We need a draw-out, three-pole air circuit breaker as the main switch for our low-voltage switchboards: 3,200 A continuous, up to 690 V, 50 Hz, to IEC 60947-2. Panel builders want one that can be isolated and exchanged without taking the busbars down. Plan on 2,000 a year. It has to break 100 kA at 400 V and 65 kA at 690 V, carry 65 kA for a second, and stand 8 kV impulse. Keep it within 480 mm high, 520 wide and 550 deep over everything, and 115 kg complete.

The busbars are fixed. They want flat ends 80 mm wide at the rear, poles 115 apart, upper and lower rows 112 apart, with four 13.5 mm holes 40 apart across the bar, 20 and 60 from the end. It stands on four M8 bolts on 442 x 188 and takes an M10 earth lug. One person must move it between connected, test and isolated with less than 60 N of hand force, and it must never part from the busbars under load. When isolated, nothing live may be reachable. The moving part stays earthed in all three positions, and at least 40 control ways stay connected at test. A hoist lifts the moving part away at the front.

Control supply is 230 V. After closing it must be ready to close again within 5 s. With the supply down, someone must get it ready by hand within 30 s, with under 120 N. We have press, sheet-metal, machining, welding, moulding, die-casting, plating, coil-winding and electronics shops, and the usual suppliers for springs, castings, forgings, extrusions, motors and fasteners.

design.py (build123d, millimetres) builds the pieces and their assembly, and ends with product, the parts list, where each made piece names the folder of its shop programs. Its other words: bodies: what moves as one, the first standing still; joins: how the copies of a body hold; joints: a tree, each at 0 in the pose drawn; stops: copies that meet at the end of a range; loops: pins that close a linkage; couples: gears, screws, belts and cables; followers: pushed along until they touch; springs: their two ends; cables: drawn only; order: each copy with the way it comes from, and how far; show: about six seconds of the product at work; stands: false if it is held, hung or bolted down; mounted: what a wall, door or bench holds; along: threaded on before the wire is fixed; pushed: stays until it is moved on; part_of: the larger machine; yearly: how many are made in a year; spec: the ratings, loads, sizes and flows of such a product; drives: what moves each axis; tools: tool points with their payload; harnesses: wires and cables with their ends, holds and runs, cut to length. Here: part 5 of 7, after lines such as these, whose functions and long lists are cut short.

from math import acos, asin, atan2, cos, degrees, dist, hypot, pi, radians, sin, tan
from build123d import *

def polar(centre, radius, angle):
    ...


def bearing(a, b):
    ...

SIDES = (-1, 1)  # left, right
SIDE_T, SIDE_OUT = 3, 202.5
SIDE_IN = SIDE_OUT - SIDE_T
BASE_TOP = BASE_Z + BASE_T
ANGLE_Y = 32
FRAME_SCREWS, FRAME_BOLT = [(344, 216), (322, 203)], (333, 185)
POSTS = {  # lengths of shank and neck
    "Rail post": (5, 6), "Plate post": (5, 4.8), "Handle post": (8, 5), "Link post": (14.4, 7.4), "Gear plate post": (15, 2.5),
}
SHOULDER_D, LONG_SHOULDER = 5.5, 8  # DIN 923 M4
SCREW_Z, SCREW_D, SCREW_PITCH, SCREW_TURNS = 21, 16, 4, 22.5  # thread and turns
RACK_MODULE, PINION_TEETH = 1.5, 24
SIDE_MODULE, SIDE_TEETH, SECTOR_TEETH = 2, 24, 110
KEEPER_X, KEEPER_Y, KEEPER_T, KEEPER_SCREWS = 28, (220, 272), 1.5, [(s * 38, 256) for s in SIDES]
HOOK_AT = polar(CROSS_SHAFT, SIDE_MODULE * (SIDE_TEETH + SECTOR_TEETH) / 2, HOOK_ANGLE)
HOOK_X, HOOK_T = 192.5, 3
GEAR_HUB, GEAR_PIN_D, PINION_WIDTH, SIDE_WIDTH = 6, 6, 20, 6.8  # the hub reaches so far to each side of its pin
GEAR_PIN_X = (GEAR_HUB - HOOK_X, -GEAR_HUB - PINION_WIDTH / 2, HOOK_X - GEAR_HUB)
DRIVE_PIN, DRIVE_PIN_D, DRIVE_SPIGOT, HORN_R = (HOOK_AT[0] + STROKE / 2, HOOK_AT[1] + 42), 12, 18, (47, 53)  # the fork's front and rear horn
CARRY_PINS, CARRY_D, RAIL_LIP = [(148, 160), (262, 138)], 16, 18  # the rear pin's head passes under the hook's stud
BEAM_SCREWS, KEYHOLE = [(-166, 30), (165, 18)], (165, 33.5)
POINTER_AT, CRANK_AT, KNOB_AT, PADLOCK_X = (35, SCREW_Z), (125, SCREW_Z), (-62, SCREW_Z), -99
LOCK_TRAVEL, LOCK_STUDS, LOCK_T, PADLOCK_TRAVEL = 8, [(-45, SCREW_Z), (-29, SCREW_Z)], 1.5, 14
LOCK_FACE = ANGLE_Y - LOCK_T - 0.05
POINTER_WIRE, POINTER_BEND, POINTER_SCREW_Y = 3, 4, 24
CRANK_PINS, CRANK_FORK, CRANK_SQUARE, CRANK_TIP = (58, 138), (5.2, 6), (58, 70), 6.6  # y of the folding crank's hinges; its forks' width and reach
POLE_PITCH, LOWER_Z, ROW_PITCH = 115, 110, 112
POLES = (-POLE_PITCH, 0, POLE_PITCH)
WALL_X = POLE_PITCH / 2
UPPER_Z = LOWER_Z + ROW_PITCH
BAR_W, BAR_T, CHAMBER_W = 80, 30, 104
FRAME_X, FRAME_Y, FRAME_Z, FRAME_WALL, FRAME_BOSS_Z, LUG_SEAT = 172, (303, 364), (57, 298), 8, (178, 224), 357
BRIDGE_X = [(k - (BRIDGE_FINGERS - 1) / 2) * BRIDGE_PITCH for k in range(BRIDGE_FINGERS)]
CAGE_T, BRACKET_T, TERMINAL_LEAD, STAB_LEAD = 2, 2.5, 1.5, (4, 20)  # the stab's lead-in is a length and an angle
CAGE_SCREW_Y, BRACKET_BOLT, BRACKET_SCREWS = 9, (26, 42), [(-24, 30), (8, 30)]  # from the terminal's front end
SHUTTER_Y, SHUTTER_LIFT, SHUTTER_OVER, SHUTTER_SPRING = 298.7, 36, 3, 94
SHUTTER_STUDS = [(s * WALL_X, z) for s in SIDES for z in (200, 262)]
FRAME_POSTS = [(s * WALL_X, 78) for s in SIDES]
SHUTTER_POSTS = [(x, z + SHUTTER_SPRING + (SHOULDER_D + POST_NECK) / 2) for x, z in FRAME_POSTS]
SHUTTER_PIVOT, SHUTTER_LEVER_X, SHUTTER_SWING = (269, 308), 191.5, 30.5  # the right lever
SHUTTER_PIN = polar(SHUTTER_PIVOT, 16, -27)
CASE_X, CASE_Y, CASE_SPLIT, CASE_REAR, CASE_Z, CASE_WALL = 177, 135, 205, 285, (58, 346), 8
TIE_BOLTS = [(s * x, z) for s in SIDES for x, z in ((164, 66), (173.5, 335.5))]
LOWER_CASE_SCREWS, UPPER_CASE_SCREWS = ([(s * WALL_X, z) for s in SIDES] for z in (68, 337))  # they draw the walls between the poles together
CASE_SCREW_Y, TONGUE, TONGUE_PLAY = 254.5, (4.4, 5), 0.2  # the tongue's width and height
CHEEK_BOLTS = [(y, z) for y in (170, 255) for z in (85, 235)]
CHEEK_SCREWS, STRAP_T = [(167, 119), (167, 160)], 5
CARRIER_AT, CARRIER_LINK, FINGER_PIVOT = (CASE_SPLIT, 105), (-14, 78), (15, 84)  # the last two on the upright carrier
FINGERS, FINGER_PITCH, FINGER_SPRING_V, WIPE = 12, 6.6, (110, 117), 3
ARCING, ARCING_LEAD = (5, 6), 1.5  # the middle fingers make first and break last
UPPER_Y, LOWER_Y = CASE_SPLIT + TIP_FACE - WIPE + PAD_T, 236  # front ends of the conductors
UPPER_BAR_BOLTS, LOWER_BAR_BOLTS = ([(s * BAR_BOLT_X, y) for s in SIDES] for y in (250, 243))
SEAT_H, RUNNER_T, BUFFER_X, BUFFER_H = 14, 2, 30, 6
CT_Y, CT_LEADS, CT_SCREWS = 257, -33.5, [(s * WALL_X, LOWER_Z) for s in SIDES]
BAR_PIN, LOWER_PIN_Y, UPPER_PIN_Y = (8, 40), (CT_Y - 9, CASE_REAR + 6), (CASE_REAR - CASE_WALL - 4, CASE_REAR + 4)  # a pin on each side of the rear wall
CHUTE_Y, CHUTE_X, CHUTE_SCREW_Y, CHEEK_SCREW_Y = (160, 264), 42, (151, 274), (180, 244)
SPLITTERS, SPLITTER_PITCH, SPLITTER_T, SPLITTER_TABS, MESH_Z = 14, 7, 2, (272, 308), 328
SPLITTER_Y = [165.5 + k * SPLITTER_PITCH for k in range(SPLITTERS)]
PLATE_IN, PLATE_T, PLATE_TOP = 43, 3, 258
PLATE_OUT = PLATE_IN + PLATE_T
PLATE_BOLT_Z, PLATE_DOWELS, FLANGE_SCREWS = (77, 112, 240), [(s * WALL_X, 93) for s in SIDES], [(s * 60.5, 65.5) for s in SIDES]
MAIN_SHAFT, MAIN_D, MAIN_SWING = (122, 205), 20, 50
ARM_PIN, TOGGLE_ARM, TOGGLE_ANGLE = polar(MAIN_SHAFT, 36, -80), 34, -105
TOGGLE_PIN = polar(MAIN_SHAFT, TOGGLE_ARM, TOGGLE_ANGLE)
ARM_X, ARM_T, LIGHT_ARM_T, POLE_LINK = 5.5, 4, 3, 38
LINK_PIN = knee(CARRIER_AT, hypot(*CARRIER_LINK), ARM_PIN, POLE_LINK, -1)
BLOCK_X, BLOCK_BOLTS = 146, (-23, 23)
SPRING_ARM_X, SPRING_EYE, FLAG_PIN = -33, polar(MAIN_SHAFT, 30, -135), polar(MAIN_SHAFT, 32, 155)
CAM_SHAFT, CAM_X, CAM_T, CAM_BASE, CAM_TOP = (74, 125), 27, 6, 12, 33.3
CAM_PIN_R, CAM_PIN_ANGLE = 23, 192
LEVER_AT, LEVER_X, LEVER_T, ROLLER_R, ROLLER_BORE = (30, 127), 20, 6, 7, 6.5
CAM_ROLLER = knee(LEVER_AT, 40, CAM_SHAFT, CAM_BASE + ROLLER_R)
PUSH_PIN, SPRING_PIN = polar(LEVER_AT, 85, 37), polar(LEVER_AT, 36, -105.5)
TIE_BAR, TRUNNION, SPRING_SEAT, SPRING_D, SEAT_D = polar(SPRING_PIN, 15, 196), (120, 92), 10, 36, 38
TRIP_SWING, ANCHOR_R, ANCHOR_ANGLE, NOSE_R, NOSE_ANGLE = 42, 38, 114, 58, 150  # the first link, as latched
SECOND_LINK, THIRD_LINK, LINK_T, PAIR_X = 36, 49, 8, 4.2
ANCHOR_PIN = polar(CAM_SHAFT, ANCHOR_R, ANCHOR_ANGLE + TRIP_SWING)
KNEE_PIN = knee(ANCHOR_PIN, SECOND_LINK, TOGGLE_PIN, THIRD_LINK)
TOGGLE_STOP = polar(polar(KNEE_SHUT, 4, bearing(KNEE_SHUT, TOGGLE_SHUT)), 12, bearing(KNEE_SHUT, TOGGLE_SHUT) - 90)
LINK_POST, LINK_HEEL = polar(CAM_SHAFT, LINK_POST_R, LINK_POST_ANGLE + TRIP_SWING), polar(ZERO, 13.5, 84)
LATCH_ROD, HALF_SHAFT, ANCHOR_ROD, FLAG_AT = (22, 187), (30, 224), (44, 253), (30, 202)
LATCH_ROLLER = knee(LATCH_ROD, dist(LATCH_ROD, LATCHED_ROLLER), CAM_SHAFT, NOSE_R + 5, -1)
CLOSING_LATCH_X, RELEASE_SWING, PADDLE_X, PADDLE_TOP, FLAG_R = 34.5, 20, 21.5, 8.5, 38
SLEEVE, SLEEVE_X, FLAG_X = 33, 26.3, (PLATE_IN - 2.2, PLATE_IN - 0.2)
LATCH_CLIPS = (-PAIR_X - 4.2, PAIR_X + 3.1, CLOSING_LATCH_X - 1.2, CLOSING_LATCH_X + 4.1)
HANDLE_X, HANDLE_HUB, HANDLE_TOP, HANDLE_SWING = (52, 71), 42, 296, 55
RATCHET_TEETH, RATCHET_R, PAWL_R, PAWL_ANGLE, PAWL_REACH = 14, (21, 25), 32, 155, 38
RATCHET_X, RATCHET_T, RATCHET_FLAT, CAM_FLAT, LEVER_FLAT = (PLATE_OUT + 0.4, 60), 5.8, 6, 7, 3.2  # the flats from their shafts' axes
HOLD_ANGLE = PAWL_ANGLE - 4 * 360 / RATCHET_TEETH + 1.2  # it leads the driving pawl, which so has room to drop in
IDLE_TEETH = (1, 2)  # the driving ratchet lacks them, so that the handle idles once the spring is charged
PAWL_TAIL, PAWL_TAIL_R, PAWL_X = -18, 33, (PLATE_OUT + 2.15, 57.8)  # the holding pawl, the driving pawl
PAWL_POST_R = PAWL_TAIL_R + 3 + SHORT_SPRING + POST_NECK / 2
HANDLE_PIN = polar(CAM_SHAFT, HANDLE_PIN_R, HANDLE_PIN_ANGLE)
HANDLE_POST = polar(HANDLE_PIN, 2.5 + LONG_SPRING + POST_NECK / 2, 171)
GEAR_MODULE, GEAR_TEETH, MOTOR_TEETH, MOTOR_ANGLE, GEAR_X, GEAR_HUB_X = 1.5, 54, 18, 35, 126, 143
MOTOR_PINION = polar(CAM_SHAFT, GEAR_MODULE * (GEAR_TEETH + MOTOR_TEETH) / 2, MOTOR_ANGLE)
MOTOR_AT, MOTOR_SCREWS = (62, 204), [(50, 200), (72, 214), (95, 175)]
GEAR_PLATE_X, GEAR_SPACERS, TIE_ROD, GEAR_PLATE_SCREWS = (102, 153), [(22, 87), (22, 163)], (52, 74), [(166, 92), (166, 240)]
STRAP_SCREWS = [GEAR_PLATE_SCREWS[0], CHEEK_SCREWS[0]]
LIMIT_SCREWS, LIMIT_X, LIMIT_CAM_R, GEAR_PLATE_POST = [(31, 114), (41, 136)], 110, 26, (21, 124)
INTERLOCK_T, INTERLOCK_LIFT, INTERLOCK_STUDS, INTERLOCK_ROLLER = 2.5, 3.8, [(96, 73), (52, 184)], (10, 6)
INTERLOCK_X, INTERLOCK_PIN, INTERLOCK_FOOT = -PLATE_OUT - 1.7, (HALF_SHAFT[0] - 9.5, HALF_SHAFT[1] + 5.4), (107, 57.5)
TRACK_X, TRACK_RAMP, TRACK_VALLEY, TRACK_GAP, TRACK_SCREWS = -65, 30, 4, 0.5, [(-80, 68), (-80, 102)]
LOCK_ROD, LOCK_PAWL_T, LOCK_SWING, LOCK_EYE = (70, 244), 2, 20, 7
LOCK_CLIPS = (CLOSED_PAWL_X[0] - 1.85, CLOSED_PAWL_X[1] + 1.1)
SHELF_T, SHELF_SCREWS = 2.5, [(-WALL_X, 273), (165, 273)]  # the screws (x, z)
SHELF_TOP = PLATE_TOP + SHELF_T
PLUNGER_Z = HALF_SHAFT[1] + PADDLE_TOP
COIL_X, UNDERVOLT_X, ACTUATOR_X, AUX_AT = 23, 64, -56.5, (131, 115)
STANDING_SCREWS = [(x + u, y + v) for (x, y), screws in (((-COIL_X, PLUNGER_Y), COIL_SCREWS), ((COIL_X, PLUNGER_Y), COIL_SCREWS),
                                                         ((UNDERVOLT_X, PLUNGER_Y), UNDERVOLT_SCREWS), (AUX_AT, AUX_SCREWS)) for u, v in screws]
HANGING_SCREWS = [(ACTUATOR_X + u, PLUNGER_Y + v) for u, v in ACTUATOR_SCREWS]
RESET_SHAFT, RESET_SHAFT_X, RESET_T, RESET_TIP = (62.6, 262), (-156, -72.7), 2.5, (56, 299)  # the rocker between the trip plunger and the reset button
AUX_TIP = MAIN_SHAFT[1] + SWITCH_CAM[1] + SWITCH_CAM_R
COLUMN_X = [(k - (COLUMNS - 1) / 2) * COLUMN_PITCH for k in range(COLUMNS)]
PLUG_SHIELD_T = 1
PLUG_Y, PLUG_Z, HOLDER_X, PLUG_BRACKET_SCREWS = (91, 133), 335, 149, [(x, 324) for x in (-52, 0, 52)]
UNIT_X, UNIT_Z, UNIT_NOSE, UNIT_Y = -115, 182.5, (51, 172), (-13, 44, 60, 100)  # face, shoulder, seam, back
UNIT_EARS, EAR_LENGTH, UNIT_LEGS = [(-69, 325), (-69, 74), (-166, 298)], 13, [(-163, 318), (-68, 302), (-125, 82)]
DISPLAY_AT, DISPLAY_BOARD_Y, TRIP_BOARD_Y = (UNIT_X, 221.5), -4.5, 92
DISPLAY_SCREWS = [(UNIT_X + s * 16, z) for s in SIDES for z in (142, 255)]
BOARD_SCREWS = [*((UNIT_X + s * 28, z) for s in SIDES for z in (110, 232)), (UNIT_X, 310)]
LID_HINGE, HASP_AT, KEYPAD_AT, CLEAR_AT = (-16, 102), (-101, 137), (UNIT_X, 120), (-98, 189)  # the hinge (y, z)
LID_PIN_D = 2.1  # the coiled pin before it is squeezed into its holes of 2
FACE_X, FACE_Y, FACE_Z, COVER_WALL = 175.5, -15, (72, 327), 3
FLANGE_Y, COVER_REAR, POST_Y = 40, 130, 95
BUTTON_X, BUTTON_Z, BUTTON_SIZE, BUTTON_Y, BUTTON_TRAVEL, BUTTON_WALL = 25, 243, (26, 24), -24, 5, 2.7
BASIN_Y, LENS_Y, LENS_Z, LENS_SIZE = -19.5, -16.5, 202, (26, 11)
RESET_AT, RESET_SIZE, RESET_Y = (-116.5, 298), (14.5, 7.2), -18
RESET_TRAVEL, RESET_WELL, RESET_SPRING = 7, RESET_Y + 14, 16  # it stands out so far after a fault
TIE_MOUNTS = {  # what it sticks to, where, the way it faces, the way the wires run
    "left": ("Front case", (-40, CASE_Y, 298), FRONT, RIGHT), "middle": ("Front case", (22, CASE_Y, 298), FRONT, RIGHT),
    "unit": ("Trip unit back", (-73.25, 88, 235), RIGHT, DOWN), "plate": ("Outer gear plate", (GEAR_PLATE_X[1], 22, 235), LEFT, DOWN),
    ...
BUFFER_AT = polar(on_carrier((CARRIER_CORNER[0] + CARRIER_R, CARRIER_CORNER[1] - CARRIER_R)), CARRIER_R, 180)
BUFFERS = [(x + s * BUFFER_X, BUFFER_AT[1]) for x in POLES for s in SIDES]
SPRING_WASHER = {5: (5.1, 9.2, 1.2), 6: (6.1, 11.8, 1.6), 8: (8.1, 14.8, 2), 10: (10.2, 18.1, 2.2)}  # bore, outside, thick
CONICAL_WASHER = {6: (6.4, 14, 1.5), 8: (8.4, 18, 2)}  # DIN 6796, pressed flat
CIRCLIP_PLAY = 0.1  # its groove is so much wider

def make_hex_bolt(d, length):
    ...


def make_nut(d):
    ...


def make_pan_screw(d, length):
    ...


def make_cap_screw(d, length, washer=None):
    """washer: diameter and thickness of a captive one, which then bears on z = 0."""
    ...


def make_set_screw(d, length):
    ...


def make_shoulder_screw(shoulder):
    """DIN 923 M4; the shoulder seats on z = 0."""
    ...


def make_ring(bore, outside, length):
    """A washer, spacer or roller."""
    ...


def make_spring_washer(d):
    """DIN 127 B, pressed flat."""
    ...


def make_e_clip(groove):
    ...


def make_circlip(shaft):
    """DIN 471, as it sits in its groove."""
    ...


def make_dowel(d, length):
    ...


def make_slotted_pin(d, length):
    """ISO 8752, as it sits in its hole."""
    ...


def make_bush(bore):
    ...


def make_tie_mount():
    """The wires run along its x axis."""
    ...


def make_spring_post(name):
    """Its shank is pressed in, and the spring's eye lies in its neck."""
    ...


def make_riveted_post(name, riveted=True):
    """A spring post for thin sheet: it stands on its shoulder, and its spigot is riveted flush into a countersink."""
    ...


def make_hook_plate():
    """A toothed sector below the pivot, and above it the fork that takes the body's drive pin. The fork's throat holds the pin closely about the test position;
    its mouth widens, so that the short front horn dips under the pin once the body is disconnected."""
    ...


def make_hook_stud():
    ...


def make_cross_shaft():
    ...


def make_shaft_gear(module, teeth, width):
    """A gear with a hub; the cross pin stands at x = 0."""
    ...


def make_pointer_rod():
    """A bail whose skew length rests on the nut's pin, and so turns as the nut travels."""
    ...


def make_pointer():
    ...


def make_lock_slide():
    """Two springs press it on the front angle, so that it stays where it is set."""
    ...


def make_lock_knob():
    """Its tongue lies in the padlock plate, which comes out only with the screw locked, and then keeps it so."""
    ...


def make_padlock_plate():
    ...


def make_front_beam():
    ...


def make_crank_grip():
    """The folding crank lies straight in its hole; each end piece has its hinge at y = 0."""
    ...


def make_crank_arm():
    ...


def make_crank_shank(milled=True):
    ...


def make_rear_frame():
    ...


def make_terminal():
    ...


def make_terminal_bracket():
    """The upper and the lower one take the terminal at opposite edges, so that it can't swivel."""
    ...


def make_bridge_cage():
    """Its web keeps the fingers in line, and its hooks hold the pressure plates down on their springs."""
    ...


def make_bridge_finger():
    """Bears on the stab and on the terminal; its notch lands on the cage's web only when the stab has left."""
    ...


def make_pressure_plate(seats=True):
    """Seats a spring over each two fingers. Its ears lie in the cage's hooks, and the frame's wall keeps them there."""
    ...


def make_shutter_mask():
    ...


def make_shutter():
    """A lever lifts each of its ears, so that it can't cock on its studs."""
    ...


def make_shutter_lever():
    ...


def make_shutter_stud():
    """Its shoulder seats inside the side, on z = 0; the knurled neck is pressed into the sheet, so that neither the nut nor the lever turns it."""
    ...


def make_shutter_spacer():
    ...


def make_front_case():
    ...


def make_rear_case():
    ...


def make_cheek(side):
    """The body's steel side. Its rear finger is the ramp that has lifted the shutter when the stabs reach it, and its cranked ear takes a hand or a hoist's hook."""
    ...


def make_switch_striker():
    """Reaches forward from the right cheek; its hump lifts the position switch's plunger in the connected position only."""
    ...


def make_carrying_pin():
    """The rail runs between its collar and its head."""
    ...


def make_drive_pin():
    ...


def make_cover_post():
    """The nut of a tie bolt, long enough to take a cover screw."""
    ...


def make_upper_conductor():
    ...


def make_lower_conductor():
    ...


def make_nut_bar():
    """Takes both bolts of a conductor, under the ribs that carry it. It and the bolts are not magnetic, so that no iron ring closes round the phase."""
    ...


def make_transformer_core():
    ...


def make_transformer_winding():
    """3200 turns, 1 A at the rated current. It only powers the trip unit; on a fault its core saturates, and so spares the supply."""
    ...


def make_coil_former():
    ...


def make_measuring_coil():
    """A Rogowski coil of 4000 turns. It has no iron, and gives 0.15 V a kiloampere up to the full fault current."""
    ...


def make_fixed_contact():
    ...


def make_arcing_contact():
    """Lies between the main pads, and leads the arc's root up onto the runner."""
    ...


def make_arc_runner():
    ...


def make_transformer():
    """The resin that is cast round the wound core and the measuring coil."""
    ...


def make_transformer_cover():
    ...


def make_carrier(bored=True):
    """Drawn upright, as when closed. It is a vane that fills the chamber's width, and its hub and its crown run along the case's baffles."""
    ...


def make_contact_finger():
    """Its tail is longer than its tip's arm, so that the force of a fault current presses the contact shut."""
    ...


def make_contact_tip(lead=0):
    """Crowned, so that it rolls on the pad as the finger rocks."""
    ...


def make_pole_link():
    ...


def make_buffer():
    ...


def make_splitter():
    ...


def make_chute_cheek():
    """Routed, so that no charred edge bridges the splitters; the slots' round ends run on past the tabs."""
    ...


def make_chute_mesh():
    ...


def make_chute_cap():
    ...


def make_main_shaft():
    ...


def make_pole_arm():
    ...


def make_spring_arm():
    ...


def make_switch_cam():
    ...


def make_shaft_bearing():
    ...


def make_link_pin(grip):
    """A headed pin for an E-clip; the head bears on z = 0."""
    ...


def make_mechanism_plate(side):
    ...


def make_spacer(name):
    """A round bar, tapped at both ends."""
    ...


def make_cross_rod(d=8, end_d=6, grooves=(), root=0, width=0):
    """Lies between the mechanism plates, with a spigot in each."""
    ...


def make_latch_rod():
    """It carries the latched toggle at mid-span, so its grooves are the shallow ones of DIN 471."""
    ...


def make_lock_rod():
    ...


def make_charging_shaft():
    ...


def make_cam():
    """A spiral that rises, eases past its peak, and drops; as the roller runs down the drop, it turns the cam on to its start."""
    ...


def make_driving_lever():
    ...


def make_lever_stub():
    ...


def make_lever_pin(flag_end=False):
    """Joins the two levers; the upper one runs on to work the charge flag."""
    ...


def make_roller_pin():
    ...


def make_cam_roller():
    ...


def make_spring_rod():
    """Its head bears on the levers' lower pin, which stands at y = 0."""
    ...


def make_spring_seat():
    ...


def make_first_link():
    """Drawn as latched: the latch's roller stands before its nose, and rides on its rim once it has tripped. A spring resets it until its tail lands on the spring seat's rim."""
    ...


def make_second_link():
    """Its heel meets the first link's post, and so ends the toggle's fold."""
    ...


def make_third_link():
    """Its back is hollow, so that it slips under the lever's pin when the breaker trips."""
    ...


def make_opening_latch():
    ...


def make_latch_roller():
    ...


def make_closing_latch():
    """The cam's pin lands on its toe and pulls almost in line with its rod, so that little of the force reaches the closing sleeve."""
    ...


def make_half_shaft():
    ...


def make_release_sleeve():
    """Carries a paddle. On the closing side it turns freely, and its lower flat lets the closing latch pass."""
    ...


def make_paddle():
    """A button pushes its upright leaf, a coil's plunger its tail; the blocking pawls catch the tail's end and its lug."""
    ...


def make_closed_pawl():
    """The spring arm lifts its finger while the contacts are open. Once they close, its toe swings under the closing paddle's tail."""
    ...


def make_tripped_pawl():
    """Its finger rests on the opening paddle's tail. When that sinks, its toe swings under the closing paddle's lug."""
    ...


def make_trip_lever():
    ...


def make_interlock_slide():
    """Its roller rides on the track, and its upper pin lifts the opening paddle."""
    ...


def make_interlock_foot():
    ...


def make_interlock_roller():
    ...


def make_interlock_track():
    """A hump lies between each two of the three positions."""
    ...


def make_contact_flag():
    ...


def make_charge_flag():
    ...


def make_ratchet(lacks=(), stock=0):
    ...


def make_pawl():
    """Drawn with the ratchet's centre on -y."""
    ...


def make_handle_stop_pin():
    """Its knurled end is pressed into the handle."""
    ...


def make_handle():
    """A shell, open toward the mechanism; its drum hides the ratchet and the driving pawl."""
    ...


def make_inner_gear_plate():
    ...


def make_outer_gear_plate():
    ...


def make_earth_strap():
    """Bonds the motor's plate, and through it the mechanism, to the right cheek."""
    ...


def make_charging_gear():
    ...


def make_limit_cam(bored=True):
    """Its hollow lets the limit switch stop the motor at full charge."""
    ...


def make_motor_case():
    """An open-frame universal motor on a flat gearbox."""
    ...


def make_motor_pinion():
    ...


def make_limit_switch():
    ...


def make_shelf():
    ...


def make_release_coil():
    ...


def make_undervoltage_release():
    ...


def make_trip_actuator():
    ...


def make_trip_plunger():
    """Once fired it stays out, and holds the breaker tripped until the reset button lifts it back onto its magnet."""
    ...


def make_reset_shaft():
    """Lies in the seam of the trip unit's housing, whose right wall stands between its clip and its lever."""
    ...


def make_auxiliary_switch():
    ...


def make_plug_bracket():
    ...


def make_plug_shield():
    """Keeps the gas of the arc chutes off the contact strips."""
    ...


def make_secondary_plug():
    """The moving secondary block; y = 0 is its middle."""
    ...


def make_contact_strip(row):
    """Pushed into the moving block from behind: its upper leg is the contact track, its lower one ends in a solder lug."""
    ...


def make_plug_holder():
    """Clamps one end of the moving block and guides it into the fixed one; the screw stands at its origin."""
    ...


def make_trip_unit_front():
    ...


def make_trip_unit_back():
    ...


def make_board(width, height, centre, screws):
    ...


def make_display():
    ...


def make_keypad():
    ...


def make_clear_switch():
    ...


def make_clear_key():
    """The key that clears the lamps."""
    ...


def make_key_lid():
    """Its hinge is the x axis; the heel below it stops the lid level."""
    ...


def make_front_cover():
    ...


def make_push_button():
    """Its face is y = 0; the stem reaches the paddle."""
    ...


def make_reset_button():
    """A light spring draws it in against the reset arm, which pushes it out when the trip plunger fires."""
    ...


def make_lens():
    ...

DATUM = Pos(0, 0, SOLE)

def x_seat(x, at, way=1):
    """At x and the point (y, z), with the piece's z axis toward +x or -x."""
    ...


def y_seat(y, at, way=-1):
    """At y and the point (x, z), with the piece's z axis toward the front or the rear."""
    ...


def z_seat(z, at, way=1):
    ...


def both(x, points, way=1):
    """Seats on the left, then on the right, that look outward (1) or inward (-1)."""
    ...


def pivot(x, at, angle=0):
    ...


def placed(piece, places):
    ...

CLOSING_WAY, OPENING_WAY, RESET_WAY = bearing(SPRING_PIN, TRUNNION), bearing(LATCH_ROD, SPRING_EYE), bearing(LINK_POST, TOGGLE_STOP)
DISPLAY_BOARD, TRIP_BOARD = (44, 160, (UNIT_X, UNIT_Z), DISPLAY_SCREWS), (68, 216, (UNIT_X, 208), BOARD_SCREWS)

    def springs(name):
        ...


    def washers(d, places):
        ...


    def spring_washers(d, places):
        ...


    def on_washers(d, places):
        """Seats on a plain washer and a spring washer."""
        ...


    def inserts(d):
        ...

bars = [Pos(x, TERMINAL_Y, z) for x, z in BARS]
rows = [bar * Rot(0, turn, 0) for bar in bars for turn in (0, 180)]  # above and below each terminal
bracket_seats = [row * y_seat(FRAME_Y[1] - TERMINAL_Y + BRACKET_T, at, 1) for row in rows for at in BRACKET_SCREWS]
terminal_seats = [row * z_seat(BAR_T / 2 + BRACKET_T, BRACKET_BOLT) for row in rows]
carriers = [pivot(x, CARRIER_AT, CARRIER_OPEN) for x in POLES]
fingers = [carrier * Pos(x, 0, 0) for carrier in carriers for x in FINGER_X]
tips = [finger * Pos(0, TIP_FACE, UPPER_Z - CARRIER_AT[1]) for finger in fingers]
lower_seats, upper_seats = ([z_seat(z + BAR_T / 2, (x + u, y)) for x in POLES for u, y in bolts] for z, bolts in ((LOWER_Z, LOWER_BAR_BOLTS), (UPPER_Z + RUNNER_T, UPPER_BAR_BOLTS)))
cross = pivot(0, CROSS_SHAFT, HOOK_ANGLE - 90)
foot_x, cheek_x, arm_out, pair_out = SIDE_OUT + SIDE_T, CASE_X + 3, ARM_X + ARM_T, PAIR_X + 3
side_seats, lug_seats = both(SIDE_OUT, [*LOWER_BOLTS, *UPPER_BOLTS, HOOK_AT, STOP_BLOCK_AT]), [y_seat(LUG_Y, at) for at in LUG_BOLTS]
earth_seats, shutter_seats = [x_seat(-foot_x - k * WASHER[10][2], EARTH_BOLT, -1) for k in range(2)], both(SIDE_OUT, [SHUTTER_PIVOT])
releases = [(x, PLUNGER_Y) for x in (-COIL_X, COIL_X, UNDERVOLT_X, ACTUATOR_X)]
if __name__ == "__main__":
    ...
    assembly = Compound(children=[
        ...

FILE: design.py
        *placed(make_pan_screw(4, 6), [z_seat(BASE_TOP + KEEPER_T, at) for at in KEEPER_SCREWS]),  # Keeper screw
        DATUM * cross * make_cross_shaft(),  # Cross shaft-1
        DATUM * cross * Pos(GEAR_PIN_X[1], 0, 0) * make_shaft_gear(RACK_MODULE, PINION_TEETH, PINION_WIDTH),  # Rack pinion-1
        *placed(make_shaft_gear(SIDE_MODULE, SIDE_TEETH, SIDE_WIDTH), [cross * Pos(s * GEAR_PIN_X[2], 0, 0) * Rot(0, 0, 90 - 90 * s) for s in SIDES]),  # Side gear
        *placed(make_dowel(GEAR_PIN_D, 28), [cross * Pos(x, 0, -14) for x in GEAR_PIN_X]),  # Gear pin
        *placed(make_hook_plate(), [pivot(s * (HOOK_X + (k + 0.5) * HOOK_T) - HOOK_T / 2, HOOK_AT) for s in SIDES for k in range(2)]),  # Hook plate
        *placed(make_hook_stud(), both(SIDE_IN, [HOOK_AT], -1)),  # Hook stud
        *placed(make_hex_bolt(6, 16), on_washers(6, both(SIDE_OUT, [HOOK_AT]))),  # Hook bolt
        DATUM * Pos(POINTER_AT[0], 0, SCREW_Z) * make_pointer_rod(),  # Pointer rod-1
        DATUM * Pos(POINTER_AT[0], 0, SCREW_Z) * make_pointer(),  # Pointer-1
        DATUM * Pos(POINTER_AT[0], POINTER_SCREW_Y, SCREW_Z + POINTER_WIRE / 2 + 4) * make_set_screw(3, 4),  # Pointer screw-1
        DATUM * make_lock_slide(),  # Lock slide-1
        DATUM * Pos(KNOB_AT[0], 0, SCREW_Z) * make_lock_knob(),  # Lock knob-1
        *washers(6, [y_seat(LOCK_FACE, at) for at in LOCK_STUDS]),  # Friction washer
        *springs("Lock spring"),  # Lock spring
        *placed(make_shoulder_screw(LONG_SHOULDER), [y_seat(ANGLE_Y, at) for at in LOCK_STUDS]),  # Lock stud
        DATUM * Pos(PADLOCK_X, 0, 0) * make_padlock_plate(),  # Padlock plate-1
        DATUM * make_front_beam(),  # Front beam-1
        *placed(make_pan_screw(5, 25), [y_seat(12, at) for at in BEAM_SCREWS]),  # Beam screw
        DATUM * Pos(CRANK_AT[0], CRANK_PINS[0], SCREW_Z) * make_crank_grip(),  # Crank grip-1
        DATUM * Pos(CRANK_AT[0], CRANK_PINS[0], SCREW_Z) * make_crank_arm(),  # Crank arm-1
        DATUM * Pos(CRANK_AT[0], CRANK_PINS[1], SCREW_Z) * make_crank_shank(),  # Crank shank-1
        *placed(make_dowel(4, 14), [Pos(CRANK_AT[0], y, SCREW_Z - 7) for y in CRANK_PINS]),  # Crank pin
        DATUM * Pos(0, FRAME_Y[0] - 2, 0) * make_shutter_mask(),  # Shutter mask-1
        DATUM * Pos(0, SHUTTER_Y, 0) * make_shutter(),  # Shutter-1
        *placed(make_shoulder_screw(2.3), [y_seat(FRAME_Y[0] - 2, at) for at in SHUTTER_STUDS]),  # Shutter guide screw
        *placed(make_shoulder_screw(LONG_SHOULDER), [y_seat(FRAME_Y[0] - 2, at) for at in FRAME_POSTS]),  # Shutter anchor
        *placed(make_riveted_post("Shutter post"), [y_seat(SHUTTER_Y + 2, at) for at in SHUTTER_POSTS]),  # Shutter post
        *springs("Shutter spring"),  # Shutter spring
        *placed(make_shutter_lever(), [pivot(s * SHUTTER_LEVER_X, SHUTTER_PIVOT) for s in SIDES]),  # Shutter lever
        *placed(make_dowel(6, 16), both(SHUTTER_LEVER_X + 2, [SHUTTER_PIN], -1)),  # Shutter pin
        *placed(make_shutter_stud(), both(SIDE_IN, [SHUTTER_PIVOT], -1)),  # Shutter stud
        *placed(make_shutter_spacer(), both(SIDE_IN, [SHUTTER_PIVOT], -1)),  # Shutter spacer
        *washers(8, shutter_seats),  # Shutter washer
        *spring_washers(8, shutter_seats),  # Shutter lock washer
        *placed(make_nut(8), on_washers(8, shutter_seats)),  # Shutter nut
        DATUM * make_rear_case(),  # Rear case-1
        DATUM * make_front_case(),  # Front case-1
        *washers(8, [y_seat(CASE_REAR, at, 1) for at in TIE_BOLTS]),  # Tie washer
        *placed(make_cap_screw(8, 160), [y_seat(CASE_REAR + 1.6, at, 1) for at in TIE_BOLTS]),  # Tie bolt
        *placed(make_cap_screw(6, 60, washer=(11, 1.6)), [y_seat(CASE_SCREW_Y, at, 1) for at in LOWER_CASE_SCREWS + UPPER_CASE_SCREWS]),  # Case screw
        *placed(make_cover_post(), [y_seat(CASE_Y, at) for at in TIE_BOLTS]),  # Cover post
        DATUM * make_cheek(-1),  # Left cheek-1
        DATUM * make_cheek(1),  # Right cheek-1
        DATUM * make_switch_striker(),  # Switch striker-1
        *placed(make_carrying_pin(), both(cheek_x, CARRY_PINS)),  # Carrying pin
        *placed(make_drive_pin(), both(cheek_x, [DRIVE_PIN])),  # Drive pin
        *placed(make_hex_bolt(6, 10), both(cheek_x, CHEEK_BOLTS)),  # Cheek bolt
        *placed(make_pan_screw(5, 12), [y_seat(CASE_Y - 3, (s * x, z)) for s in SIDES for x, z in CHEEK_SCREWS if (s * x, z) not in STRAP_SCREWS]),  # Cheek screw
        DATUM * make_rear_frame(),  # Rear frame-1
        *washers(8, lug_seats),  # Lug washer
        *spring_washers(8, lug_seats),  # Lug lock washer
        *placed(make_hex_bolt(8, 20), on_washers(8, lug_seats)),  # Lug bolt
        *washers(6, both(SIDE_OUT, [FRAME_BOLT])),  # Frame washer
        *spring_washers(6, both(SIDE_OUT, [FRAME_BOLT])),  # Frame lock washer
        *placed(make_hex_bolt(6, 12), on_washers(6, both(SIDE_OUT, [FRAME_BOLT]))),  # Frame bolt
        *washers(5, both(SIDE_OUT, FRAME_SCREWS)),  # Frame screw washer
        *spring_washers(5, both(SIDE_OUT, FRAME_SCREWS)),  # Frame screw lock washer
        *placed(make_hex_bolt(5, 12), on_washers(5, both(SIDE_OUT, FRAME_SCREWS))),  # Frame screw
        *placed(make_terminal(), bars),  # Terminal
        *placed(make_terminal_bracket(), rows),  # Terminal bracket
        *placed(make_spring_washer(6), bracket_seats),  # Bracket lock washer
        *placed(make_hex_bolt(6, 12), [seat * Pos(0, 0, SPRING_WASHER[6][2]) for seat in bracket_seats]),  # Bracket screw
        *placed(make_spring_washer(8), terminal_seats),  # Terminal lock washer
        *placed(make_hex_bolt(8, 16), [seat * Pos(0, 0, SPRING_WASHER[8][2]) for seat in terminal_seats]),  # Terminal bolt
        *placed(make_bridge_cage(), bars),  # Bridge cage
        *placed(make_pan_screw(5, 10), [bar * seat for bar in bars for seat in both(BAR_W / 2 + CAGE_T, [(CAGE_SCREW_Y, 0)])]),  # Cage screw
        *placed(make_bridge_finger(), [row * Pos(x, 0, 0) for row in rows for x in BRIDGE_X]),  # Bridge finger
        *springs("Bridge spring"),  # Bridge spring
        *placed(make_pressure_plate(), rows),  # Pressure plate
        *placed(make_upper_conductor(), [Pos(x, 0, UPPER_Z) for x in POLES]),  # Upper conductor
        *placed(make_fixed_contact(), [Pos(x + s * (BAR_W / 2 + FINGER_PITCH) / 2, UPPER_Y, UPPER_Z) for x in POLES for s in SIDES]),  # Fixed contact
        *placed(make_arcing_contact(), [Pos(x, UPPER_Y, UPPER_Z) for x in POLES]),  # Arcing contact
        *placed(make_arc_runner(), [Pos(x, 0, UPPER_Z + BAR_T / 2) for x in POLES]),  # Arc runner
        *placed(make_cap_screw(8, 60), [seat * Pos(0, 0, CONICAL_WASHER[8][2]) for seat in upper_seats]),  # Upper conductor bolt
        *placed(make_lower_conductor(), [Pos(x, 0, LOWER_Z) for x in POLES]),  # Lower conductor
        *placed(make_cap_screw(8, 55), [seat * Pos(0, 0, CONICAL_WASHER[8][2]) for seat in lower_seats]),  # Lower conductor bolt
        *placed(make_ring(*CONICAL_WASHER[8]), lower_seats + upper_seats),  # Conductor washer
        *placed(make_dowel(*BAR_PIN), [z_seat(z + BAR_T / 2, (x, ys[k]), -1) for k in range(2) for z, ys in ((LOWER_Z, LOWER_PIN_Y), (UPPER_Z, UPPER_PIN_Y)) for x in POLES]),  # Conductor pin
        *placed(make_nut_bar(), [Pos(x, bolts[0][1], z - BAR_T / 2 - SEAT_H) for z, bolts in ((LOWER_Z, LOWER_BAR_BOLTS), (UPPER_Z, UPPER_BAR_BOLTS)) for x in POLES]),  # Nut bar
        *placed(make_buffer(), [y_seat(BUFFER_AT[0] - BUFFER_H, at, 1) for at in BUFFERS]),  # Opening buffer
        *inserts(4),  # Insert M4
        *inserts(5),  # Insert M5
        *inserts(6),  # Insert M6
        *inserts(8),  # Insert M8
        *placed(make_transformer_core(), [Pos(x, CT_Y, LOWER_Z) for x in POLES]),  # Transformer core
        *placed(make_transformer_winding(), [Pos(x, CT_Y, LOWER_Z) for x in POLES]),  # Transformer winding
        *placed(make_coil_former(), [Pos(x, CT_Y, LOWER_Z) for x in POLES]),  # Coil former
        *placed(make_measuring_coil(), [Pos(x, CT_Y, LOWER_Z) for x in POLES]),  # Measuring coil
        *placed(make_transformer(), [Pos(x, CT_Y, LOWER_Z) for x in POLES]),  # Current transformer
        DATUM * Pos(0, CASE_REAR, 0) * make_transformer_cover(),  # Transformer cover-1
        *placed(make_pan_screw(4, 10), [y_seat(CASE_REAR + 2, at, 1) for at in CT_SCREWS]),  # Transformer screw
        *placed(make_dowel(10, 110), [x_seat(x - 55, CARRIER_AT) for x in POLES]),  # Carrier pivot
        *placed(make_carrier(), carriers),  # Contact carrier
        *placed(make_dowel(6, 100), [carrier * x_seat(-50, FINGER_PIVOT) for carrier in carriers]),  # Finger pin
        *placed(make_dowel(8, 100), [carrier * x_seat(-50, CARRIER_LINK) for carrier in carriers]),  # Carrier pin
        *placed(make_contact_finger(), fingers),  # Contact finger
        *placed(make_contact_tip(), [tip for k, tip in enumerate(tips) if k % FINGERS not in ARCING]),  # Contact tip
        *placed(make_contact_tip(ARCING_LEAD), [tip for k, tip in enumerate(tips) if k % FINGERS in ARCING]),  # Arcing tip
        *springs("Contact spring"),  # Contact spring
        *placed(make_pole_link(), [pivot(x, ARM_PIN, bearing(ARM_PIN, LINK_PIN)) for x in POLES]),  # Pole link
        *placed(make_splitter(), [Pos(x, y, 0) for x in POLES for y in SPLITTER_Y]),  # Arc splitter
        *placed(make_chute_cheek(), [Pos(x + u, 0, 0) for x in POLES for u in (-CHUTE_X - 3, CHUTE_X)]),  # Chute cheek
        *placed(make_chute_mesh(), [Pos(x, 0, MESH_Z) for x in POLES]),  # Chute mesh
        *placed(make_chute_cap(), [Pos(x, 0, CASE_Z[1]) for x in POLES]),  # Chute cap
        *placed(make_pan_screw(2.9, 9.5), [Pos(x, 0, 0) * seat for x in POLES for seat in both(CHUTE_X + 3, [(y, CASE_Z[1] - 7) for y in CHEEK_SCREW_Y])]),  # Chute cheek screw
        *placed(make_pan_screw(5, 12), [z_seat(CASE_Z[1] + 5, (x, y)) for x in POLES for y in CHUTE_SCREW_Y]),  # Chute screw
        DATUM * pivot(0, MAIN_SHAFT) * make_main_shaft(),  # Main shaft-1
        *placed(make_pole_arm(), [pivot(x + u, MAIN_SHAFT) for x in POLES for u in (-arm_out, ARM_X)]),  # Pole arm
        DATUM * pivot(SPRING_ARM_X, MAIN_SHAFT) * make_spring_arm(),  # Spring arm-1
        DATUM * x_seat(-FLAG_X[1], FLAG_PIN) * make_dowel(5, 12),  # Flag pin-1
        DATUM * pivot(AUX_AT[0], MAIN_SHAFT) * make_switch_cam(),  # Switch cam-1
        *placed(make_link_pin(2 * arm_out), [*(x_seat(x + arm_out, ARM_PIN) for x in POLES), x_seat(arm_out, TOGGLE_PIN)]),  # Arm pin
        *placed(make_e_clip(6), [x_seat(x - arm_out - 0.12, at, -1) * Rot(0, 0, -90) for x, at in (*((x, ARM_PIN) for x in POLES), (0, TOGGLE_PIN))]),  # Arm clip
        *placed(make_shaft_bearing(), [pivot(s * BLOCK_X, MAIN_SHAFT) for s in SIDES]),  # Shaft bearing
        *placed(make_cap_screw(6, 16), [y_seat(CASE_Y - 8, (s * BLOCK_X, MAIN_SHAFT[1] + z)) for s in SIDES for z in BLOCK_BOLTS]),  # Shaft bearing bolt
        DATUM * make_mechanism_plate(-1),  # Left mechanism plate-1
        DATUM * make_mechanism_plate(1),  # Right mechanism plate-1
        *placed(make_hex_bolt(8, 16), [y_seat(CASE_Y - PLATE_T, (s * WALL_X, z)) for s in SIDES for z in PLATE_BOLT_Z]),  # Mechanism bolt
        *placed(make_pan_screw(4, 10), [y_seat(CASE_Y - PLATE_T, at) for at in FLANGE_SCREWS]),  # Flange screw
        *placed(make_slotted_pin(5, 14), [y_seat(CASE_Y + 10, at) for at in PLATE_DOWELS]),  # Mechanism dowel
        *placed(make_bush(14), both(PLATE_IN, [CAM_SHAFT, LEVER_AT], -1)),  # Bush
        DATUM * x_seat(-PLATE_IN, TIE_BAR) * make_spacer("Tie bar"),  # Tie bar-1
        DATUM * x_seat(-PLATE_IN, TRUNNION) * make_spacer("Trunnion"),  # Trunnion-1
        *placed(make_hex_bolt(6, 12), both(PLATE_OUT, [TIE_BAR, TRUNNION])),  # Tie bar bolt
        *placed(make_cross_rod(), [pivot(0, at) for at in (TOGGLE_STOP, ANCHOR_ROD)]),  # Cross rod
        DATUM * pivot(0, LATCH_ROD) * make_latch_rod(),  # Latch rod-1
        *placed(make_circlip(10), [x_seat(x + CIRCLIP_PLAY / 2, LATCH_ROD) for x in LATCH_CLIPS]),  # Latch clip
        DATUM * pivot(0, CAM_SHAFT) * make_charging_shaft(),  # Charging shaft-1
        *placed(make_cam(), [pivot(x, CAM_SHAFT) for x in (-CAM_X - CAM_T, CAM_X)]),  # Cam
        DATUM * x_seat(CAM_X, polar(CAM_SHAFT, CAM_PIN_R, CAM_PIN_ANGLE)) * make_dowel(6, 12),  # Cam pin-1
        *placed(make_circlip(18), both(LINK_T / 2 + 0.1 + CIRCLIP_PLAY / 2, [CAM_SHAFT])),  # First link clip
        *placed(make_e_clip(12), [seat * Rot(0, 0, 180) for seat in both(CAM_X + CAM_T + 0.12, [CAM_SHAFT])]),  # Cam clip
        *placed(make_driving_lever(), [pivot(x, LEVER_AT) for x in (-LEVER_X - LEVER_T, LEVER_X)]),  # Driving lever
        *placed(make_lever_stub(), both(0, [LEVER_AT])),  # Lever stub
        DATUM * pivot(0, PUSH_PIN) * make_lever_pin(True),  # Push pin-1
        DATUM * pivot(0, SPRING_PIN) * make_lever_pin(),  # Spring pin-1
        *placed(make_roller_pin(), both(0, [CAM_ROLLER])),  # Cam roller pin
        *placed(make_cam_roller(), both(CAM_X - 0.85, [CAM_ROLLER])),  # Cam roller
        DATUM * pivot(0, SPRING_PIN, CLOSING_WAY) * make_spring_rod(),  # Spring rod-1
        DATUM * pivot(0, TRUNNION, CLOSING_WAY + 180) * make_spring_seat(),  # Spring seat-1
        *springs("Closing spring"),  # Closing spring
        DATUM * pivot(0, CAM_SHAFT, TRIP_SWING) * make_first_link(),  # First link-1
        DATUM * x_seat(LINK_T / 2, LINK_POST, -1) * make_spring_post("Link post"),  # Link post-1
        *springs("Link spring"),  # Link spring
        *placed(make_second_link(), [pivot(x, ANCHOR_PIN, bearing(ANCHOR_PIN, KNEE_PIN)) for x in (-pair_out, PAIR_X)]),  # Second link
        DATUM * pivot(0, KNEE_PIN, bearing(KNEE_PIN, TOGGLE_PIN)) * make_third_link(),  # Third link-1
        *placed(make_link_pin(2 * pair_out), [x_seat(pair_out, at) for at in (ANCHOR_PIN, KNEE_PIN)]),  # Toggle pin
        *placed(make_e_clip(6), [x_seat(-pair_out - 0.12, at, -1) for at in (ANCHOR_PIN, KNEE_PIN)]),  # Toggle clip
        *placed(make_opening_latch(), [pivot(x, LATCH_ROD) for x in (-pair_out, PAIR_X)]),  # Opening latch
        DATUM * x_seat(-7, LATCH_ROLLER) * make_dowel(5, 14),  # Latch pin-1
        DATUM * x_seat(-LINK_T / 2, LATCH_ROLLER) * make_latch_roller(),  # Latch roller-1
        DATUM * pivot(CLOSING_LATCH_X, LATCH_ROD) * make_closing_latch(),  # Closing latch-1
        DATUM * pivot(0, HALF_SHAFT) * make_half_shaft(),  # Half shaft-1

        *placed(make_e_clip(8), both(PLATE_OUT + 0.12, [HALF_SHAFT])),  # Half shaft clip
        *placed(make_release_sleeve(), [pivot(s * SLEEVE_X, HALF_SHAFT) for s in SIDES]),  # Release sleeve
        DATUM * y_seat(HALF_SHAFT[0] + 8, (-PADDLE_X, HALF_SHAFT[1])) * make_slotted_pin(3, 16),  # Sleeve pin-1
        *placed(make_paddle(), [pivot(s * PADDLE_X, HALF_SHAFT) for s in SIDES]),  # Paddle
        DATUM * pivot(0, LOCK_ROD) * make_lock_rod(),  # Lock rod-1
        DATUM * pivot(0, LOCK_ROD) * make_closed_pawl(),  # Closed pawl-1
        DATUM * pivot(0, LOCK_ROD) * make_tripped_pawl(),  # Tripped pawl-1
        *placed(make_e_clip(6), [x_seat(x + 0.02, LOCK_ROD) for x in LOCK_CLIPS]),  # Lock rod clip
        *springs("Blocking spring"),  # Blocking spring
        *placed(make_trip_lever(), [pivot(x, HALF_SHAFT) for x in (ACTUATOR_X, UNDERVOLT_X)]),  # Trip lever
        *placed(make_e_clip(6), [x_seat(x + s * 3.12, HALF_SHAFT, s) for s, x in zip(SIDES, (ACTUATOR_X, UNDERVOLT_X))]),  # Trip lever clip
        DATUM * Pos(INTERLOCK_X, 0, 0) * make_interlock_slide(),  # Interlock slide-1
        DATUM * x_seat(INTERLOCK_X - INTERLOCK_T, INTERLOCK_PIN) * make_dowel(3, 12),  # Interlock pin-1
        DATUM * x_seat(INTERLOCK_X, INTERLOCK_FOOT, -1) * make_interlock_foot(),  # Interlock foot-1
        DATUM * x_seat(TRACK_X - INTERLOCK_ROLLER[1] / 2, INTERLOCK_FOOT) * make_interlock_roller(),  # Interlock roller-1
        DATUM * x_seat(TRACK_X - INTERLOCK_ROLLER[1] / 2 - 0.12, INTERLOCK_FOOT, -1) * make_e_clip(4),  # Interlock clip-1
        *washers(6, [x_seat(-PLATE_OUT, at, -1) for at in INTERLOCK_STUDS]),  # Interlock washer
        *placed(make_shoulder_screw(4.3), [x_seat(-PLATE_OUT, at, -1) for at in INTERLOCK_STUDS]),  # Interlock stud
        DATUM * make_interlock_track(),  # Interlock track-1
        *placed(make_pan_screw(4, 6), [z_seat(BASE_TOP + INTERLOCK_T, at) for at in TRACK_SCREWS]),  # Track screw
        DATUM * pivot(0, FLAG_AT) * make_contact_flag(),  # Contact flag-1
        DATUM * pivot(0, FLAG_AT) * make_charge_flag(),  # Charge flag-1
        *placed(make_e_clip(4), both(PLATE_OUT + 0.12, [FLAG_AT])),  # Flag clip
        *springs("Opening spring"),  # Opening spring
        *springs("Latch spring"),  # Latch spring
        *springs("Long spring"),  # Long spring
        *springs("Handle spring"),  # Handle spring
        *springs("Short spring"),  # Short spring
        DATUM * pivot(RATCHET_X[0], CAM_SHAFT) * make_ratchet(),  # Ratchet-1
        DATUM * pivot(RATCHET_X[1] - RATCHET_T, CAM_SHAFT) * make_ratchet(IDLE_TEETH),  # Driving ratchet-1
        DATUM * x_seat(RATCHET_X[0] + RATCHET_T, CAM_SHAFT) * make_ring(14, 20, 2),  # Ratchet shim-1
        *placed(make_pawl(), [pivot(x, polar(CAM_SHAFT, PAWL_R, a), a) for x, a in zip(PAWL_X, (HOLD_ANGLE, PAWL_ANGLE))]),  # Pawl
        *placed(make_shoulder_screw(4.3), [x_seat(x + s * 2.15, polar(CAM_SHAFT, PAWL_R, a), -s) for s, x, a in zip(SIDES, PAWL_X, (HOLD_ANGLE, PAWL_ANGLE))]),  # Pawl screw
        DATUM * x_seat(PLATE_IN, polar(CAM_SHAFT, PAWL_R, HOLD_ANGLE), -1) * make_nut(4),  # Pawl nut-1
        *placed(make_spring_post("Plate post"), [x_seat(PLATE_OUT - POSTS["Plate post"][0], at) for at in (HANDLE_POST, polar(CAM_SHAFT, PAWL_POST_R, HOLD_ANGLE + PAWL_TAIL))]),  # Plate post
        DATUM * pivot(0, CAM_SHAFT) * make_handle(),  # Charging handle-1
        DATUM * x_seat(HANDLE_X[1] - 3.1, polar(CAM_SHAFT, PAWL_POST_R, PAWL_ANGLE + PAWL_TAIL), -1) * make_spring_post("Handle post"),  # Handle post-1
        DATUM * x_seat(PLATE_IN, HANDLE_PIN) * make_handle_stop_pin(),  # Handle stop pin-1
        DATUM * x_seat(HANDLE_X[1] + 0.22, CAM_SHAFT) * make_e_clip(9),  # Handle clip-1
        DATUM * Pos(GEAR_PLATE_X[0], 0, 0) * make_inner_gear_plate(),  # Inner gear plate-1
        DATUM * make_outer_gear_plate(),  # Outer gear plate-1
        *placed(make_bush(12), [x_seat(x, CAM_SHAFT, -1) for x in GEAR_PLATE_X]),  # Gear plate bush
        DATUM * x_seat(GEAR_PLATE_X[1] + PLATE_T, GEAR_PLATE_POST, -1) * make_spring_post("Gear plate post"),  # Gear plate post-1
        *placed(make_spacer("Gear spacer"), [x_seat(GEAR_PLATE_X[0] + PLATE_T, at) for at in GEAR_SPACERS]),  # Gear spacer
        *placed(make_hex_bolt(5, 12), [x_seat(x, at, s) for s, x in zip(SIDES, (GEAR_PLATE_X[0], GEAR_PLATE_X[1] + PLATE_T)) for at in GEAR_SPACERS]),  # Spacer screw
        DATUM * x_seat(PLATE_OUT, TIE_ROD) * make_spacer("Tie rod"),  # Tie rod-1
        *placed(make_hex_bolt(5, 12), [x_seat(PLATE_IN, TIE_ROD, -1), x_seat(GEAR_PLATE_X[0] + PLATE_T, TIE_ROD)]),  # Tie rod screw
        DATUM * y_seat(CASE_Y - PLATE_T, GEAR_PLATE_SCREWS[1]) * make_pan_screw(5, 12),  # Gear plate screw-1
        DATUM * Pos(0, CASE_Y - PLATE_T, 0) * make_earth_strap(),  # Earth strap-1
        *placed(make_pan_screw(5, 16), [y_seat(CASE_Y - PLATE_T - STRAP_T, at) for at in STRAP_SCREWS]),  # Strap screw
        DATUM * pivot(GEAR_X, CAM_SHAFT) * make_charging_gear(),  # Charging gear-1
        DATUM * y_seat(CAM_SHAFT[0] + 12, (GEAR_HUB_X, CAM_SHAFT[1])) * make_dowel(4, 24),  # Charging gear pin-1
        DATUM * pivot(LIMIT_X, CAM_SHAFT) * make_limit_cam(),  # Limit cam-1
        DATUM * y_seat(CAM_SHAFT[0] + 10, (LIMIT_X + 6, CAM_SHAFT[1])) * make_dowel(3, 20),  # Limit cam pin-1
        DATUM * make_motor_case(),  # Motor case-1
        DATUM * pivot(GEAR_X, MOTOR_PINION) * make_motor_pinion(),  # Motor pinion-1
        *placed(make_pan_screw(5, 10), [x_seat(GEAR_PLATE_X[1] + PLATE_T, at) for at in MOTOR_SCREWS]),  # Motor screw
        DATUM * Pos(LIMIT_X, 0, 0) * make_limit_switch(),  # Limit switch-1
        DATUM * y_seat(CAM_SHAFT[0] - LIMIT_CAM_R, (LIMIT_X, CAM_SHAFT[1])) * make_dowel(3, 9.9),  # Limit switch plunger-1
        *placed(make_pan_screw(3, 14), [x_seat(LIMIT_X + 5, at) for at in LIMIT_SCREWS]),  # Limit switch screw
        DATUM * make_shelf(),  # Release shelf-1
        *placed(make_pan_screw(5, 12), [y_seat(CASE_Y - SHELF_T, at) for at in SHELF_SCREWS]),  # Shelf screw
        DATUM * Pos(*releases[0], SHELF_TOP) * make_release_coil(),  # Shunt coil-1
        DATUM * Pos(*releases[0], PLUNGER_Z) * make_dowel(6, SHELF_TOP + 29.9 - PLUNGER_Z),  # Shunt plunger-1
        DATUM * Pos(*releases[1], SHELF_TOP) * make_release_coil(),  # Closing coil-1
        DATUM * Pos(*releases[1], PLUNGER_Z) * make_dowel(6, SHELF_TOP + 29.9 - PLUNGER_Z),  # Closing plunger-1
        DATUM * Pos(*releases[2], SHELF_TOP) * make_undervoltage_release(),  # Undervoltage release-1
        DATUM * Pos(*releases[2], PLUNGER_Z) * make_dowel(6, SHELF_TOP + 29.9 - PLUNGER_Z),  # Undervoltage plunger-1
        DATUM * Pos(*releases[3], PLATE_TOP) * make_trip_actuator(),  # Trip actuator-1
        DATUM * Pos(*releases[3], PLUNGER_Z) * make_trip_plunger(),  # Trip plunger-1
        DATUM * Pos(*AUX_AT, SHELF_TOP) * make_auxiliary_switch(),  # Auxiliary switch-1
        DATUM * Pos(*AUX_AT, AUX_TIP) * make_dowel(6, SHELF_TOP + 28 - AUX_TIP),  # Auxiliary plunger-1
        *placed(make_pan_screw(4, 8), [z_seat(PLATE_TOP, at, -1) for at in STANDING_SCREWS]),  # Release screw
        *placed(make_pan_screw(4, 8), [z_seat(SHELF_TOP, at) for at in HANGING_SCREWS]),  # Actuator screw
        DATUM * Pos(0, CASE_Y, 0) * make_plug_shield(),  # Plug shield-1
        DATUM * make_plug_bracket(),  # Plug bracket-1
        *placed(make_pan_screw(4, 10), [y_seat(CASE_Y - PLUG_SHIELD_T - 2, at) for at in PLUG_BRACKET_SCREWS]),  # Plug bracket screw
        DATUM * Pos(0, sum(PLUG_Y) / 2, PLUG_Z) * make_secondary_plug(),  # Secondary plug-1
        *placed(make_contact_strip(0), [Pos(x, sum(PLUG_Y) / 2, PLUG_Z) for x in COLUMN_X]),  # Lower strip
        *placed(make_contact_strip(1), [Pos(x, sum(PLUG_Y) / 2, PLUG_Z) for x in COLUMN_X]),  # Upper strip
        *placed(make_plug_holder(), [Pos(s * HOLDER_X, sum(PLUG_Y) / 2, PLUG_Z) * Rot(0, 0, 90 - 90 * s) for s in SIDES]),  # Plug holder
        *placed(make_pan_screw(4, 8), [z_seat(PLUG_Z + 4, (s * HOLDER_X, sum(PLUG_Y) / 2)) for s in SIDES]),  # Holder screw
        DATUM * make_trip_unit_back(),  # Trip unit back-1
        DATUM * make_trip_unit_front(),  # Trip unit front-1
        *placed(make_pan_screw(5, 50), [y_seat(UNIT_Y[3] - 5, at) for at in UNIT_LEGS]),  # Trip unit screw
        *placed(make_pan_screw(3.5, 22), [y_seat(UNIT_Y[2] - EAR_LENGTH, at) for at in UNIT_EARS]),  # Housing screw
        DATUM * y_seat(TRIP_BOARD_Y, TRIP_BOARD[2]) * make_board(*TRIP_BOARD),  # Trip board-1
        DATUM * y_seat(DISPLAY_BOARD_Y + 1.6, DISPLAY_BOARD[2]) * make_board(*DISPLAY_BOARD),  # Display board-1
        *placed(make_pan_screw(2.9, 6.5), [y_seat(TRIP_BOARD_Y - 1.6, at) for at in BOARD_SCREWS]),  # Board screw
        *placed(make_pan_screw(2.9, 6.5), [y_seat(DISPLAY_BOARD_Y + 1.6, at, 1) for at in DISPLAY_SCREWS]),  # Display screw
        DATUM * y_seat(DISPLAY_BOARD_Y, DISPLAY_AT) * make_display(),  # Display-1
        DATUM * y_seat(UNIT_Y[0], KEYPAD_AT) * make_keypad(),  # Keypad-1
        DATUM * y_seat(DISPLAY_BOARD_Y, CLEAR_AT) * make_clear_switch(),  # Clear switch-1
        DATUM * y_seat(DISPLAY_BOARD_Y, CLEAR_AT) * make_clear_key(),  # Clear key-1
        DATUM * pivot(UNIT_X, LID_HINGE) * make_key_lid(),  # Key lid-1
        *placed(make_dowel(LID_PIN_D, 8), [x_seat(UNIT_X + s * 25, LID_HINGE, -s) for s in SIDES]),  # Lid pin
        *placed(make_tie_mount(), [Plane(at, x_dir=along, z_dir=out).location for _, at, out, along in TIE_MOUNTS.values()]),  # Tie mount
        DATUM * make_front_cover(),  # Front cover-1
        *placed(make_pan_screw(5, 12), [y_seat(POST_Y - COVER_WALL, at) for at in TIE_BOLTS]),  # Cover screw
        *placed(make_lens(), [Pos(s * BUTTON_X, LENS_Y, LENS_Z) for s in SIDES]),  # Flag lens
        DATUM * Pos(-BUTTON_X, BUTTON_Y, BUTTON_Z) * make_push_button(),  # Open button-1
        DATUM * Pos(BUTTON_X, BUTTON_Y, BUTTON_Z) * make_push_button(),  # Close button-1
        *placed(make_e_clip(4), [y_seat(BUTTON_Y + 17.02 + BUTTON_TRAVEL, (s * BUTTON_X, BUTTON_Z), 1) for s in SIDES]),  # Button clip
        *springs("Button spring"),  # Button spring
        DATUM * Pos(RESET_AT[0], RESET_Y, RESET_AT[1]) * make_reset_button(),  # Reset button-1
        DATUM * y_seat(RESET_WELL + 2 + RESET_SPRING, RESET_AT, 1) * make_e_clip(4),  # Reset clip-1
        DATUM * pivot(0, RESET_SHAFT) * make_reset_shaft(),  # Reset shaft-1
